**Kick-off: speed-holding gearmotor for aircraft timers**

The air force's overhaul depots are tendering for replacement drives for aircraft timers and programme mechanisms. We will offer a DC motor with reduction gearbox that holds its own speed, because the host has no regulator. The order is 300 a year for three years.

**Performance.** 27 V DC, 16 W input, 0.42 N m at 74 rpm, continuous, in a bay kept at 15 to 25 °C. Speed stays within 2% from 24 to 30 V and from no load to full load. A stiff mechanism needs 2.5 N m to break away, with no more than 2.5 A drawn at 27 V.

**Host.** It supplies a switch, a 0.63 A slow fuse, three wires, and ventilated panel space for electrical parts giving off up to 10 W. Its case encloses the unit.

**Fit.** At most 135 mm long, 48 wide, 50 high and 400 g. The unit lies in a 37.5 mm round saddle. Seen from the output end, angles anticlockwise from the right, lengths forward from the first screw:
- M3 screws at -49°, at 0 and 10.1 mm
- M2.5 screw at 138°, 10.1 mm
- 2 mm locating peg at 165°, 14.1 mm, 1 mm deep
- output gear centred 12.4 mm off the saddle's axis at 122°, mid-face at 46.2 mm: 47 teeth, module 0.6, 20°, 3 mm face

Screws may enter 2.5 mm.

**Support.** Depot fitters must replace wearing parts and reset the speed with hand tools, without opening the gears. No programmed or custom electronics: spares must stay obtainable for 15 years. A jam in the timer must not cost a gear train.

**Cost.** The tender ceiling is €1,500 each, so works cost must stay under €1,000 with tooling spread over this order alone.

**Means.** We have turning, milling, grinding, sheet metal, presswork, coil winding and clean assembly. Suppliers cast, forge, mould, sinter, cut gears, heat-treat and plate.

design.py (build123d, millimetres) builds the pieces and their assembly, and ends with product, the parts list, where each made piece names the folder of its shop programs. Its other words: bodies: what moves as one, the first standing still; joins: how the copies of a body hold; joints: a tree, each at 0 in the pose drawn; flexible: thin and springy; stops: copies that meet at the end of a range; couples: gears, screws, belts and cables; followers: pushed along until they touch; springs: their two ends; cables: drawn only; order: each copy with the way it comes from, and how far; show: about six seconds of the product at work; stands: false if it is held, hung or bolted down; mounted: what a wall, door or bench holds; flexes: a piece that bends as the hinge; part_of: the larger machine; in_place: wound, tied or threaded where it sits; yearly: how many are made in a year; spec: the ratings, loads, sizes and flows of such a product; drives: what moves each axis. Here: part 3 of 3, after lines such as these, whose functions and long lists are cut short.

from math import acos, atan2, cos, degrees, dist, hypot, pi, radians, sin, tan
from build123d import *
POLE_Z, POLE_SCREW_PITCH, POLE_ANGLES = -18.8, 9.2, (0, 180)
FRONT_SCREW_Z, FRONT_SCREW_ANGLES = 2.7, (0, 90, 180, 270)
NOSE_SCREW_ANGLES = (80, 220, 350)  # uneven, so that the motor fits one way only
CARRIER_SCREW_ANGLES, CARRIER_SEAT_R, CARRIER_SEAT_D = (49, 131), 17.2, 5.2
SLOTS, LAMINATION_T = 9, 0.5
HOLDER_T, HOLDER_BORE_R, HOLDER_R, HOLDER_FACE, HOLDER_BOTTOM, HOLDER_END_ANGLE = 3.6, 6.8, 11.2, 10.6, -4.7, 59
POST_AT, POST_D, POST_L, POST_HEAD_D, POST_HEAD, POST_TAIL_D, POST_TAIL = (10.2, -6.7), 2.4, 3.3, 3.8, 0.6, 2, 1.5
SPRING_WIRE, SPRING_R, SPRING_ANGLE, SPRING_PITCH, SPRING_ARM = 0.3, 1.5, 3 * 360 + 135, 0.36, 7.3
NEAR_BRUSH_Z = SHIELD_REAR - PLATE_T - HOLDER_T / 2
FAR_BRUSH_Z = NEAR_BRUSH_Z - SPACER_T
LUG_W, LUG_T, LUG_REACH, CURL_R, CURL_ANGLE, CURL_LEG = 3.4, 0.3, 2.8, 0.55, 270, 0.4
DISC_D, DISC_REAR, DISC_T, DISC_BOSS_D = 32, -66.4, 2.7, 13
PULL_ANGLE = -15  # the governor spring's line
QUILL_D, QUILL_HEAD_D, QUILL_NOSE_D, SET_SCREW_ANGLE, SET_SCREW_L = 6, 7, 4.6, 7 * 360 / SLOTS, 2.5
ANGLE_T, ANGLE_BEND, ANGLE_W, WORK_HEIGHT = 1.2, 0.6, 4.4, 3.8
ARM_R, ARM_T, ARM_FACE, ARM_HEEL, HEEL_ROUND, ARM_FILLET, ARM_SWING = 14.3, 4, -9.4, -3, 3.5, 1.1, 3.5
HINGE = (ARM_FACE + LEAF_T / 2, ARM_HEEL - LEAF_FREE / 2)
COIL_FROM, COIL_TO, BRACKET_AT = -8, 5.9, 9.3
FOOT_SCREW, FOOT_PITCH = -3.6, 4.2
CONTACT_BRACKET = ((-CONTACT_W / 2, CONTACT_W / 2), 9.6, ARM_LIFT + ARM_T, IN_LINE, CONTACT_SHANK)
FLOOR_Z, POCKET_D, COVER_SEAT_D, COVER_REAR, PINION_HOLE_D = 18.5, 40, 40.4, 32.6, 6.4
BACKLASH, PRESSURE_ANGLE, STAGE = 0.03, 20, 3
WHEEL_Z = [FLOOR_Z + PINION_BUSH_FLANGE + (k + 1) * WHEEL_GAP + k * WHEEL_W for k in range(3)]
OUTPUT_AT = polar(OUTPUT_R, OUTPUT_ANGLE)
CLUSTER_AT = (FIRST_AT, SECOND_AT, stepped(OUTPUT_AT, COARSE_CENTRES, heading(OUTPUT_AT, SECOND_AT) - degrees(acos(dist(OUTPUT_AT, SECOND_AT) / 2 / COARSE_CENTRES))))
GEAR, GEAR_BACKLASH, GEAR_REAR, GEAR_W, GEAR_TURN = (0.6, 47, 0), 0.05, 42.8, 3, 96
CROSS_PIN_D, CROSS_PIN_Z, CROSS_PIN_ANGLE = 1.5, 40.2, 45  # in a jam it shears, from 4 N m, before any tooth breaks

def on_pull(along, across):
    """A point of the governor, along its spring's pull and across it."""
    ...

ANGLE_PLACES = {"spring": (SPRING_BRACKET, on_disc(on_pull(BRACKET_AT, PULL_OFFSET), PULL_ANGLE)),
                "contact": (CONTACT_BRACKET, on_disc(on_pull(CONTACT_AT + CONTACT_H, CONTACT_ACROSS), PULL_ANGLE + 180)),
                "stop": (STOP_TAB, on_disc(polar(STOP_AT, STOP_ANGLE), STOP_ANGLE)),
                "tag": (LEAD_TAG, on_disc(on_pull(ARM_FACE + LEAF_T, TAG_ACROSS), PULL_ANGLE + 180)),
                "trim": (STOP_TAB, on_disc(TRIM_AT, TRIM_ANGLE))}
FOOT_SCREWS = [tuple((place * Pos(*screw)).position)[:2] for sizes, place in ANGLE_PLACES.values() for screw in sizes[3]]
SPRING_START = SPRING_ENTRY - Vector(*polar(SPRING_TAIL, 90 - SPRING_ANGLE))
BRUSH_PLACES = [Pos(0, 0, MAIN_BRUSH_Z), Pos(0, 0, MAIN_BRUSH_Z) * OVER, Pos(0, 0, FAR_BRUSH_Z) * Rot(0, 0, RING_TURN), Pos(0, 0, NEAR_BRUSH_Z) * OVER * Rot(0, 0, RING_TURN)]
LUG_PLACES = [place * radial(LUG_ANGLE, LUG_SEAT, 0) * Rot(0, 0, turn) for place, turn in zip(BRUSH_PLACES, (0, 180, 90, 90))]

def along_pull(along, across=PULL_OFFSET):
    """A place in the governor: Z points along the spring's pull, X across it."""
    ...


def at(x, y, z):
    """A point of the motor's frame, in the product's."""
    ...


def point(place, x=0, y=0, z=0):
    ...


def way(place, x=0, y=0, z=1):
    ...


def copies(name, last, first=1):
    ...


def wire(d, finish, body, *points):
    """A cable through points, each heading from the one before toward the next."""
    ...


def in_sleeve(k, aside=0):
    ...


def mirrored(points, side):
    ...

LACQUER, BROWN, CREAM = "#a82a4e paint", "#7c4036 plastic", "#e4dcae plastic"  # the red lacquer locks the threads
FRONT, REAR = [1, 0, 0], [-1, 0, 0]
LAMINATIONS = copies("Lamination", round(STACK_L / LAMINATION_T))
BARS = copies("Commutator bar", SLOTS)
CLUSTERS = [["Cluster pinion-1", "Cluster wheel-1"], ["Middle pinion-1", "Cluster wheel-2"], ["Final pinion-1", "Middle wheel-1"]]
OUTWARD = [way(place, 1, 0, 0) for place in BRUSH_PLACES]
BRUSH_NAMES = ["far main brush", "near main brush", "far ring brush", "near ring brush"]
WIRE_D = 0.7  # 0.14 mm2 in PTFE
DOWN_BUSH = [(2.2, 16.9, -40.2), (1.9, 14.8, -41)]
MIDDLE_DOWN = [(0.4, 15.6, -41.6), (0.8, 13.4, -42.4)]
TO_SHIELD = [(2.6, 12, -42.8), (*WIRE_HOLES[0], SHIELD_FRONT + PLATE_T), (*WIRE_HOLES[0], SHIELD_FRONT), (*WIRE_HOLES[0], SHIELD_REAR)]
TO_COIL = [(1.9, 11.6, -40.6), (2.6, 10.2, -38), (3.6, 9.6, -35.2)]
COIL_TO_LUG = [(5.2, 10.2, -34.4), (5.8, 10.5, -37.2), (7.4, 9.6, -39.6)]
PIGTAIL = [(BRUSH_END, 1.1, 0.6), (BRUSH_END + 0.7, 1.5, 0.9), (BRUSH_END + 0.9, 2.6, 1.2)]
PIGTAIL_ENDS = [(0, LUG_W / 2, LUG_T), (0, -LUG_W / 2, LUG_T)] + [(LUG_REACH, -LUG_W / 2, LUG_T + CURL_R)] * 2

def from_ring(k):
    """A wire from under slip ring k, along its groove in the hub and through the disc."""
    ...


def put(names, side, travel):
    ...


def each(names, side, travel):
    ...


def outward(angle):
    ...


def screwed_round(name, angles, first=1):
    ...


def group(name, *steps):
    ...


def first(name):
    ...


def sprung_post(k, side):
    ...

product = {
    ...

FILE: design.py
    "joints": [
        {"name": "output", "type": "hinge", "on": "frame", "moves": "output", "at": at(*OUTPUT_AT, COVER_REAR), "axis": FRONT},
        *[{"name": f"cluster {k}", "type": "hinge", "on": "frame", "moves": f"cluster {k}", "at": at(*p, z), "axis": FRONT} for k, (p, z) in enumerate(zip(CLUSTER_AT, WHEEL_Z), 1)],
        {"name": "armature", "type": "hinge", "on": "frame", "moves": "armature", "at": at(0, 0, POLE_Z), "axis": FRONT},
        {"name": "governor", "type": "hinge", "on": "armature", "moves": "governor arm", "at": point(along_pull(*HINGE)), "axis": FRONT, "range": [0, ARM_SWING], "flexes": "Governor leaf-1"},
        # A brush also feeds 1.3 mm inward as it wears, and comes out once its spring is lifted
        *[{"name": name, "type": "slide", "on": "frame", "moves": name, "at": point(place, HOLDER_FACE), "axis": side, "range": [0, 0.5]} for name, place, side in zip(BRUSH_NAMES, BRUSH_PLACES, OUTWARD)],
    ],
    "stops": [{"joint": "governor", "at": 0, "between": ["Contact-2", "Contact-1"]}, {"joint": "governor", "at": ARM_SWING, "between": ["Governor arm-1", "Arm stop-1"]}],
    "couples": [
        {"follows": "cluster 3", "drive": "output", "ratio": -STAGE, "between": ["Final pinion-1", "Final wheel-1"]},
        {"follows": "cluster 2", "drive": "cluster 3", "ratio": -STAGE, "between": ["Middle pinion-1", "Middle wheel-1"]},
        {"follows": "cluster 1", "drive": "cluster 2", "ratio": -STAGE, "between": ["Cluster pinion-1", "Cluster wheel-2"]},
        {"follows": "armature", "drive": "cluster 1", "ratio": -STAGE, "between": ["Motor pinion-1", "Cluster wheel-1"]},
    ],
    "followers": [{"joint": name, "between": [f"Brush-{k}", track], "toward": -1} for k, (name, track) in enumerate(zip(BRUSH_NAMES, ("Commutator bar-1", "Commutator bar-5", "Slip ring-1", "Slip ring-2")), 1)],
    "springs": [{"copy": "Governor spring-1", "from": ["governor arm", point(along_pull(COIL_FROM))], "to": ["armature", point(along_pull(COIL_TO))]},
                *[{"copy": f"Brush spring-{k}", "from": ["frame", point(place * Pos(*POST_AT), *SPRING_START)], "to": [name, point(place * Pos(*POST_AT), SPRING_R, SPRING_ARM)]} for k, (name, place) in enumerate(zip(BRUSH_NAMES, BRUSH_PLACES), 1)]],
    # The motor is wound-field: its magnets are the two pole shoes with their coils. Hot, it needs 23.6 V for rated load at set speed; with the contacts open it gives less than its friction, up to 30 V.
    "drives": [{"joint": "output", "by": ["Pole shoe-1", "Lamination-1"], "rated": 0.42, "peak": 3.1, "speed": 444, "brake": False}],  # 8 mN m at 6,000 rpm and 59 mN m stalled, 81 to 1, 90% a stage
    # Supply: 27 V DC from the host, 0.59 A at rated load and 2.1 A stalled, through the host's switch and 0.63 A slow fuse, which a stall blows within 10 s; plus on terminal 1, minus on terminal 3.
    # Governor: terminal 1, near ring brush, ring 2, lead tag, leaf, contacts, ring 1, far ring brush, terminal 2. Across terminals 1 and 2 lie the host's 100 ohm of 10 W, and its 0.22 uF in series with 22 ohm.
    # Motor, in series: terminal 2, near field coil, near main brush, armature, far main brush, far field coil, terminal 3. At rated load its 10.6 W of heat bring the case to 80 C and the armature to 105 C.
    "cables": [
        wire(WIRE_D, CREAM, "frame", *in_sleeve(0), *mirrored(DOWN_BUSH + TO_SHIELD + [(4.4, 11.2, NEAR_BRUSH_Z + 1.6), (6.2, 10.1, NEAR_BRUSH_Z + 0.2)], -1), point(LUG_PLACES[3], -LUG_W / 2, 0, LUG_T)),
        wire(WIRE_D, CREAM, "frame", *in_sleeve(1, -0.4), *mirrored(MIDDLE_DOWN + TO_SHIELD + [(3.8, 11.4, FAR_BRUSH_Z + 3), (5.8, 10.5, FAR_BRUSH_Z + 0.4)], 1), point(LUG_PLACES[2], -LUG_W / 2, 0, LUG_T)),
        wire(WIRE_D, CREAM, "frame", *in_sleeve(1, 0.4), *mirrored(MIDDLE_DOWN + TO_COIL, -1)),
        wire(WIRE_D, CREAM, "frame", *in_sleeve(2), *mirrored(DOWN_BUSH + TO_COIL, 1)),
        *[wire(1.8, CREAM, "frame", *mirrored(COIL_TO_LUG, side), point(LUG_PLACES[k], LUG_REACH, -side * LUG_W / 2, LUG_T + CURL_R)) for k, side in enumerate((1, -1))],
        *[wire(0.4, "copper", [name, name, "frame", "frame"], *(point(place, *p) for p in PIGTAIL), point(lug, *end)) for name, place, lug, end in zip(BRUSH_NAMES, BRUSH_PLACES, LUG_PLACES, PIGTAIL_ENDS)],
        wire(0.5, CREAM, "armature", *from_ring(0), at(*on_pull(3.9, 2.4), DISC_REAR - 2.4), point(ANGLE_PLACES["contact"][1], 0.5 - CONTACT_BRACKET[1], -1, ANGLE_T + 0.2)),
        wire(0.5, CREAM, "armature", *from_ring(1), at(*on_pull(-4.6, -2.6), DISC_REAR - 2.4), point(ANGLE_PLACES["tag"][1], FOOT_SCREW - FOOT_PITCH / 2, 1, ANGLE_T + 0.2)),
    ],
    "order": [
        first("Barrel-1"),
        *[step for k, a in enumerate(POLE_ANGLES, 1) for step in (group(f"pole {k}", first(f"Pole shoe-{k}"), put(f"Field coil-{k}", outward(a), 15)), put(f"@pole {k}", REAR, 60),
                                                                 put(copies("Pole screw", 2 * k, 2 * k - 1), outward(a), 12))],
        put("Rating plate-1", outward(90), 10), put(copies("Rating plate screw", 2), outward(90), 10), put("Lead bush-1", outward(90), 10),
        group("main brush gear", first("Brush plate-1"), put(copies("Brush holder", 2), FRONT, 10), put(copies("Holder screw", 4), REAR, 10), *sprung_post(1, FRONT), *sprung_post(2, FRONT)),
        group("ring brush gear", first("Ring plate-1"), put("Holder spacer-1", REAR, 10), put(copies("Brush holder", 4, 3), REAR, 10), put(copies("Holder screw", 6, 5) + copies("Spacer screw", 2), FRONT, 12),
              *sprung_post(3, REAR), *sprung_post(4, REAR)),
        group("rear end", first("Rear shield-1"), put(copies("Wire liner", 2), FRONT, 10), put("@main brush gear", FRONT, 15), put(copies("Plate screw", 2), FRONT, 12), put("@ring brush gear", REAR, 15), put(copies("Plate screw", 4, 3), REAR, 15)),
        put("@rear end", REAR, 25), *screwed_round("Rear shield screw", POLE_ANGLES),
        group("stack", first(LAMINATIONS[0]), *each(LAMINATIONS[1:], FRONT, 5)),
        group("armature", first("Armature shaft-1"), put("@stack", FRONT, 60), put("End insulator-1", REAR, 45), put("End insulator-2", FRONT, 35), put(["Commutator sleeve-1", *BARS], REAR, 40),
              {"put": ["Armature winding-1"], "in_place": "wound"}, put(copies("Slot wedge", SLOTS), FRONT, 60),
              put(["Motor bearing inner-1", "Motor bearing outer-1"], REAR, 30), put(["Motor bearing inner-2", "Motor bearing outer-2"], FRONT, 20)),
        put("@armature", FRONT, 85),
        put("Wave washer-1", FRONT, 15), put("Front shield-1", FRONT, 30), *screwed_round("Front shield screw", FRONT_SCREW_ANGLES[:3]), put("Felt washer-1", FRONT, 12), put("Motor pinion-1", FRONT, 8),
        group("arm", first("Governor arm-1"), *each(["Governor leaf-1", "Leaf clamp-2", "Leaf screw-1", "Contact-2"], outward(PULL_ANGLE), 8)),
        group("fixed contact", first("Contact bracket-1"), put("Contact-1", outward(PULL_ANGLE + 180), 6)),
        group("rings", first("Ring hub-1"), put("Slip ring-1", REAR, 8), put("Slip ring-2", FRONT, 8)),
        group("governor", first("Governor quill-1"), put("Set screw-1", outward(SET_SCREW_ANGLE), 8), put("Governor disc-1", FRONT, 20),
              put(["Spring bracket-1", "Arm stop-1", "Lead tag-1", "Trim tab-1"], REAR, 10), put("@fixed contact", REAR, 10), put(copies("Foot screw", len(FOOT_SCREWS)), FRONT, 20),
              put(["Balance weight-1", "Trim weight-1"], REAR, 10), put(copies("Weight screw", 2), FRONT, 20), put("Disc facing-1", FRONT, 20), put("@rings", FRONT, 15),
              put("@arm", REAR, 10), *each(["Leaf clamp-1", "Tag screw-1"], outward(PULL_ANGLE + 180), 8),
              group("stud", first("Speed stud-1"), put("Lock nut-1", outward(PULL_ANGLE), 8)), {"put": ["@stud"], "path": [way(along_pull(0), z=-3.4), [-10, 0, 0]]},
              put("Lock nut-2", outward(PULL_ANGLE), 8), put("Governor spring-1", REAR, 10)),  # stretched and hooked in
        put("@governor", REAR, 25),
        *[step for k, side in enumerate(OUTWARD, 1) for step in (*each([f"Brush lug-{k}", f"Lug washer-{k}", f"Lug screw-{k}"], way(LUG_PLACES[k - 1]), 15),
                                                                 put(f"Brush-{k}", side, 15))],  # the spring's arm is lifted aside
        group("carrier", first("Terminal carrier-1"), put(copies("Terminal insert", 3), outward(90), 8)), put("@carrier", outward(90), 12),
        *screwed_round("Carrier washer", CARRIER_SCREW_ANGLES), *screwed_round("Carrier screw", CARRIER_SCREW_ANGLES),
        *[step for k, sleeve in ((1, "Outer sleeve-1"), (3, "Outer sleeve-2"), (2, "Middle sleeve-1")) for step in (group(f"lead {k}", first(f"Ring terminal-{k}"), put(sleeve, FRONT, 10)), put(f"@lead {k}", outward(90), 12))],
        put(copies("Terminal washer", 3), outward(90), 8), put(copies("Terminal screw", 3), outward(90), 10),
        group("case", first("Gear housing-1"), put(["Tail bearing inner-1", "Tail bearing outer-1"], FRONT, 25), put(copies("Pinion bush", 3) + copies("Cover dowel", 2), FRONT, 25)),
        put("@case", FRONT, 65), *screwed_round("Motor screw", NOSE_SCREW_ANGLES), *screwed_round("Front shield screw", FRONT_SCREW_ANGLES[3:], 4),
        *[step for k, (pinion, wheel) in enumerate(CLUSTERS, 1) for step in (group(f"cluster {k}", first(pinion), put(wheel, REAR, 15)), put(f"@cluster {k}", FRONT, 25))],
        group("output", first("Output shaft-1"), put("Final wheel-1", REAR, 20), put(["Output bearing inner-1", "Output bearing outer-1"], FRONT, 20)), put("@output", FRONT, 25),
        group("cover", first("Cover-1"), put(copies("Pinion bush", 6, 4), REAR, 8)), put("@cover", FRONT, 20), put(copies("Cover screw", 3), FRONT, 15),
        put("Output gear-1", FRONT, 15), put("Cross pin-1", outward(GEAR_TURN + CROSS_PIN_ANGLE), 15),
    ],
    "show": [{"move": {"output": 20}, "seconds": 1.5}, {"move": {"output": 110, "governor": ARM_SWING}, "seconds": 1.5, "steady": True},
             {"move": {"output": 200, "governor": 0}, "seconds": 1.5, "steady": True}, {"move": {"output": 290, "governor": ARM_SWING}, "seconds": 1.5, "steady": True}],
    "stands": False,
    "mounted": ["Gear housing-1"],
    "part_of": "aircraft timer or programme mechanism",
    "spec": {"volts": 27, "watts": 16, "grams": 350,
             "mates": [["Gear housing-1", "M3"], ["Gear housing-1", "M2.5"]],
             "loads": [{"joint": "output", "newton_metres": 0.42}, {"on": "Output gear-1", "newtons": 30, "way": [0, 0, -1], "at": at(*OUTPUT_AT, GEAR_REAR + GEAR_W / 2)}]},
}
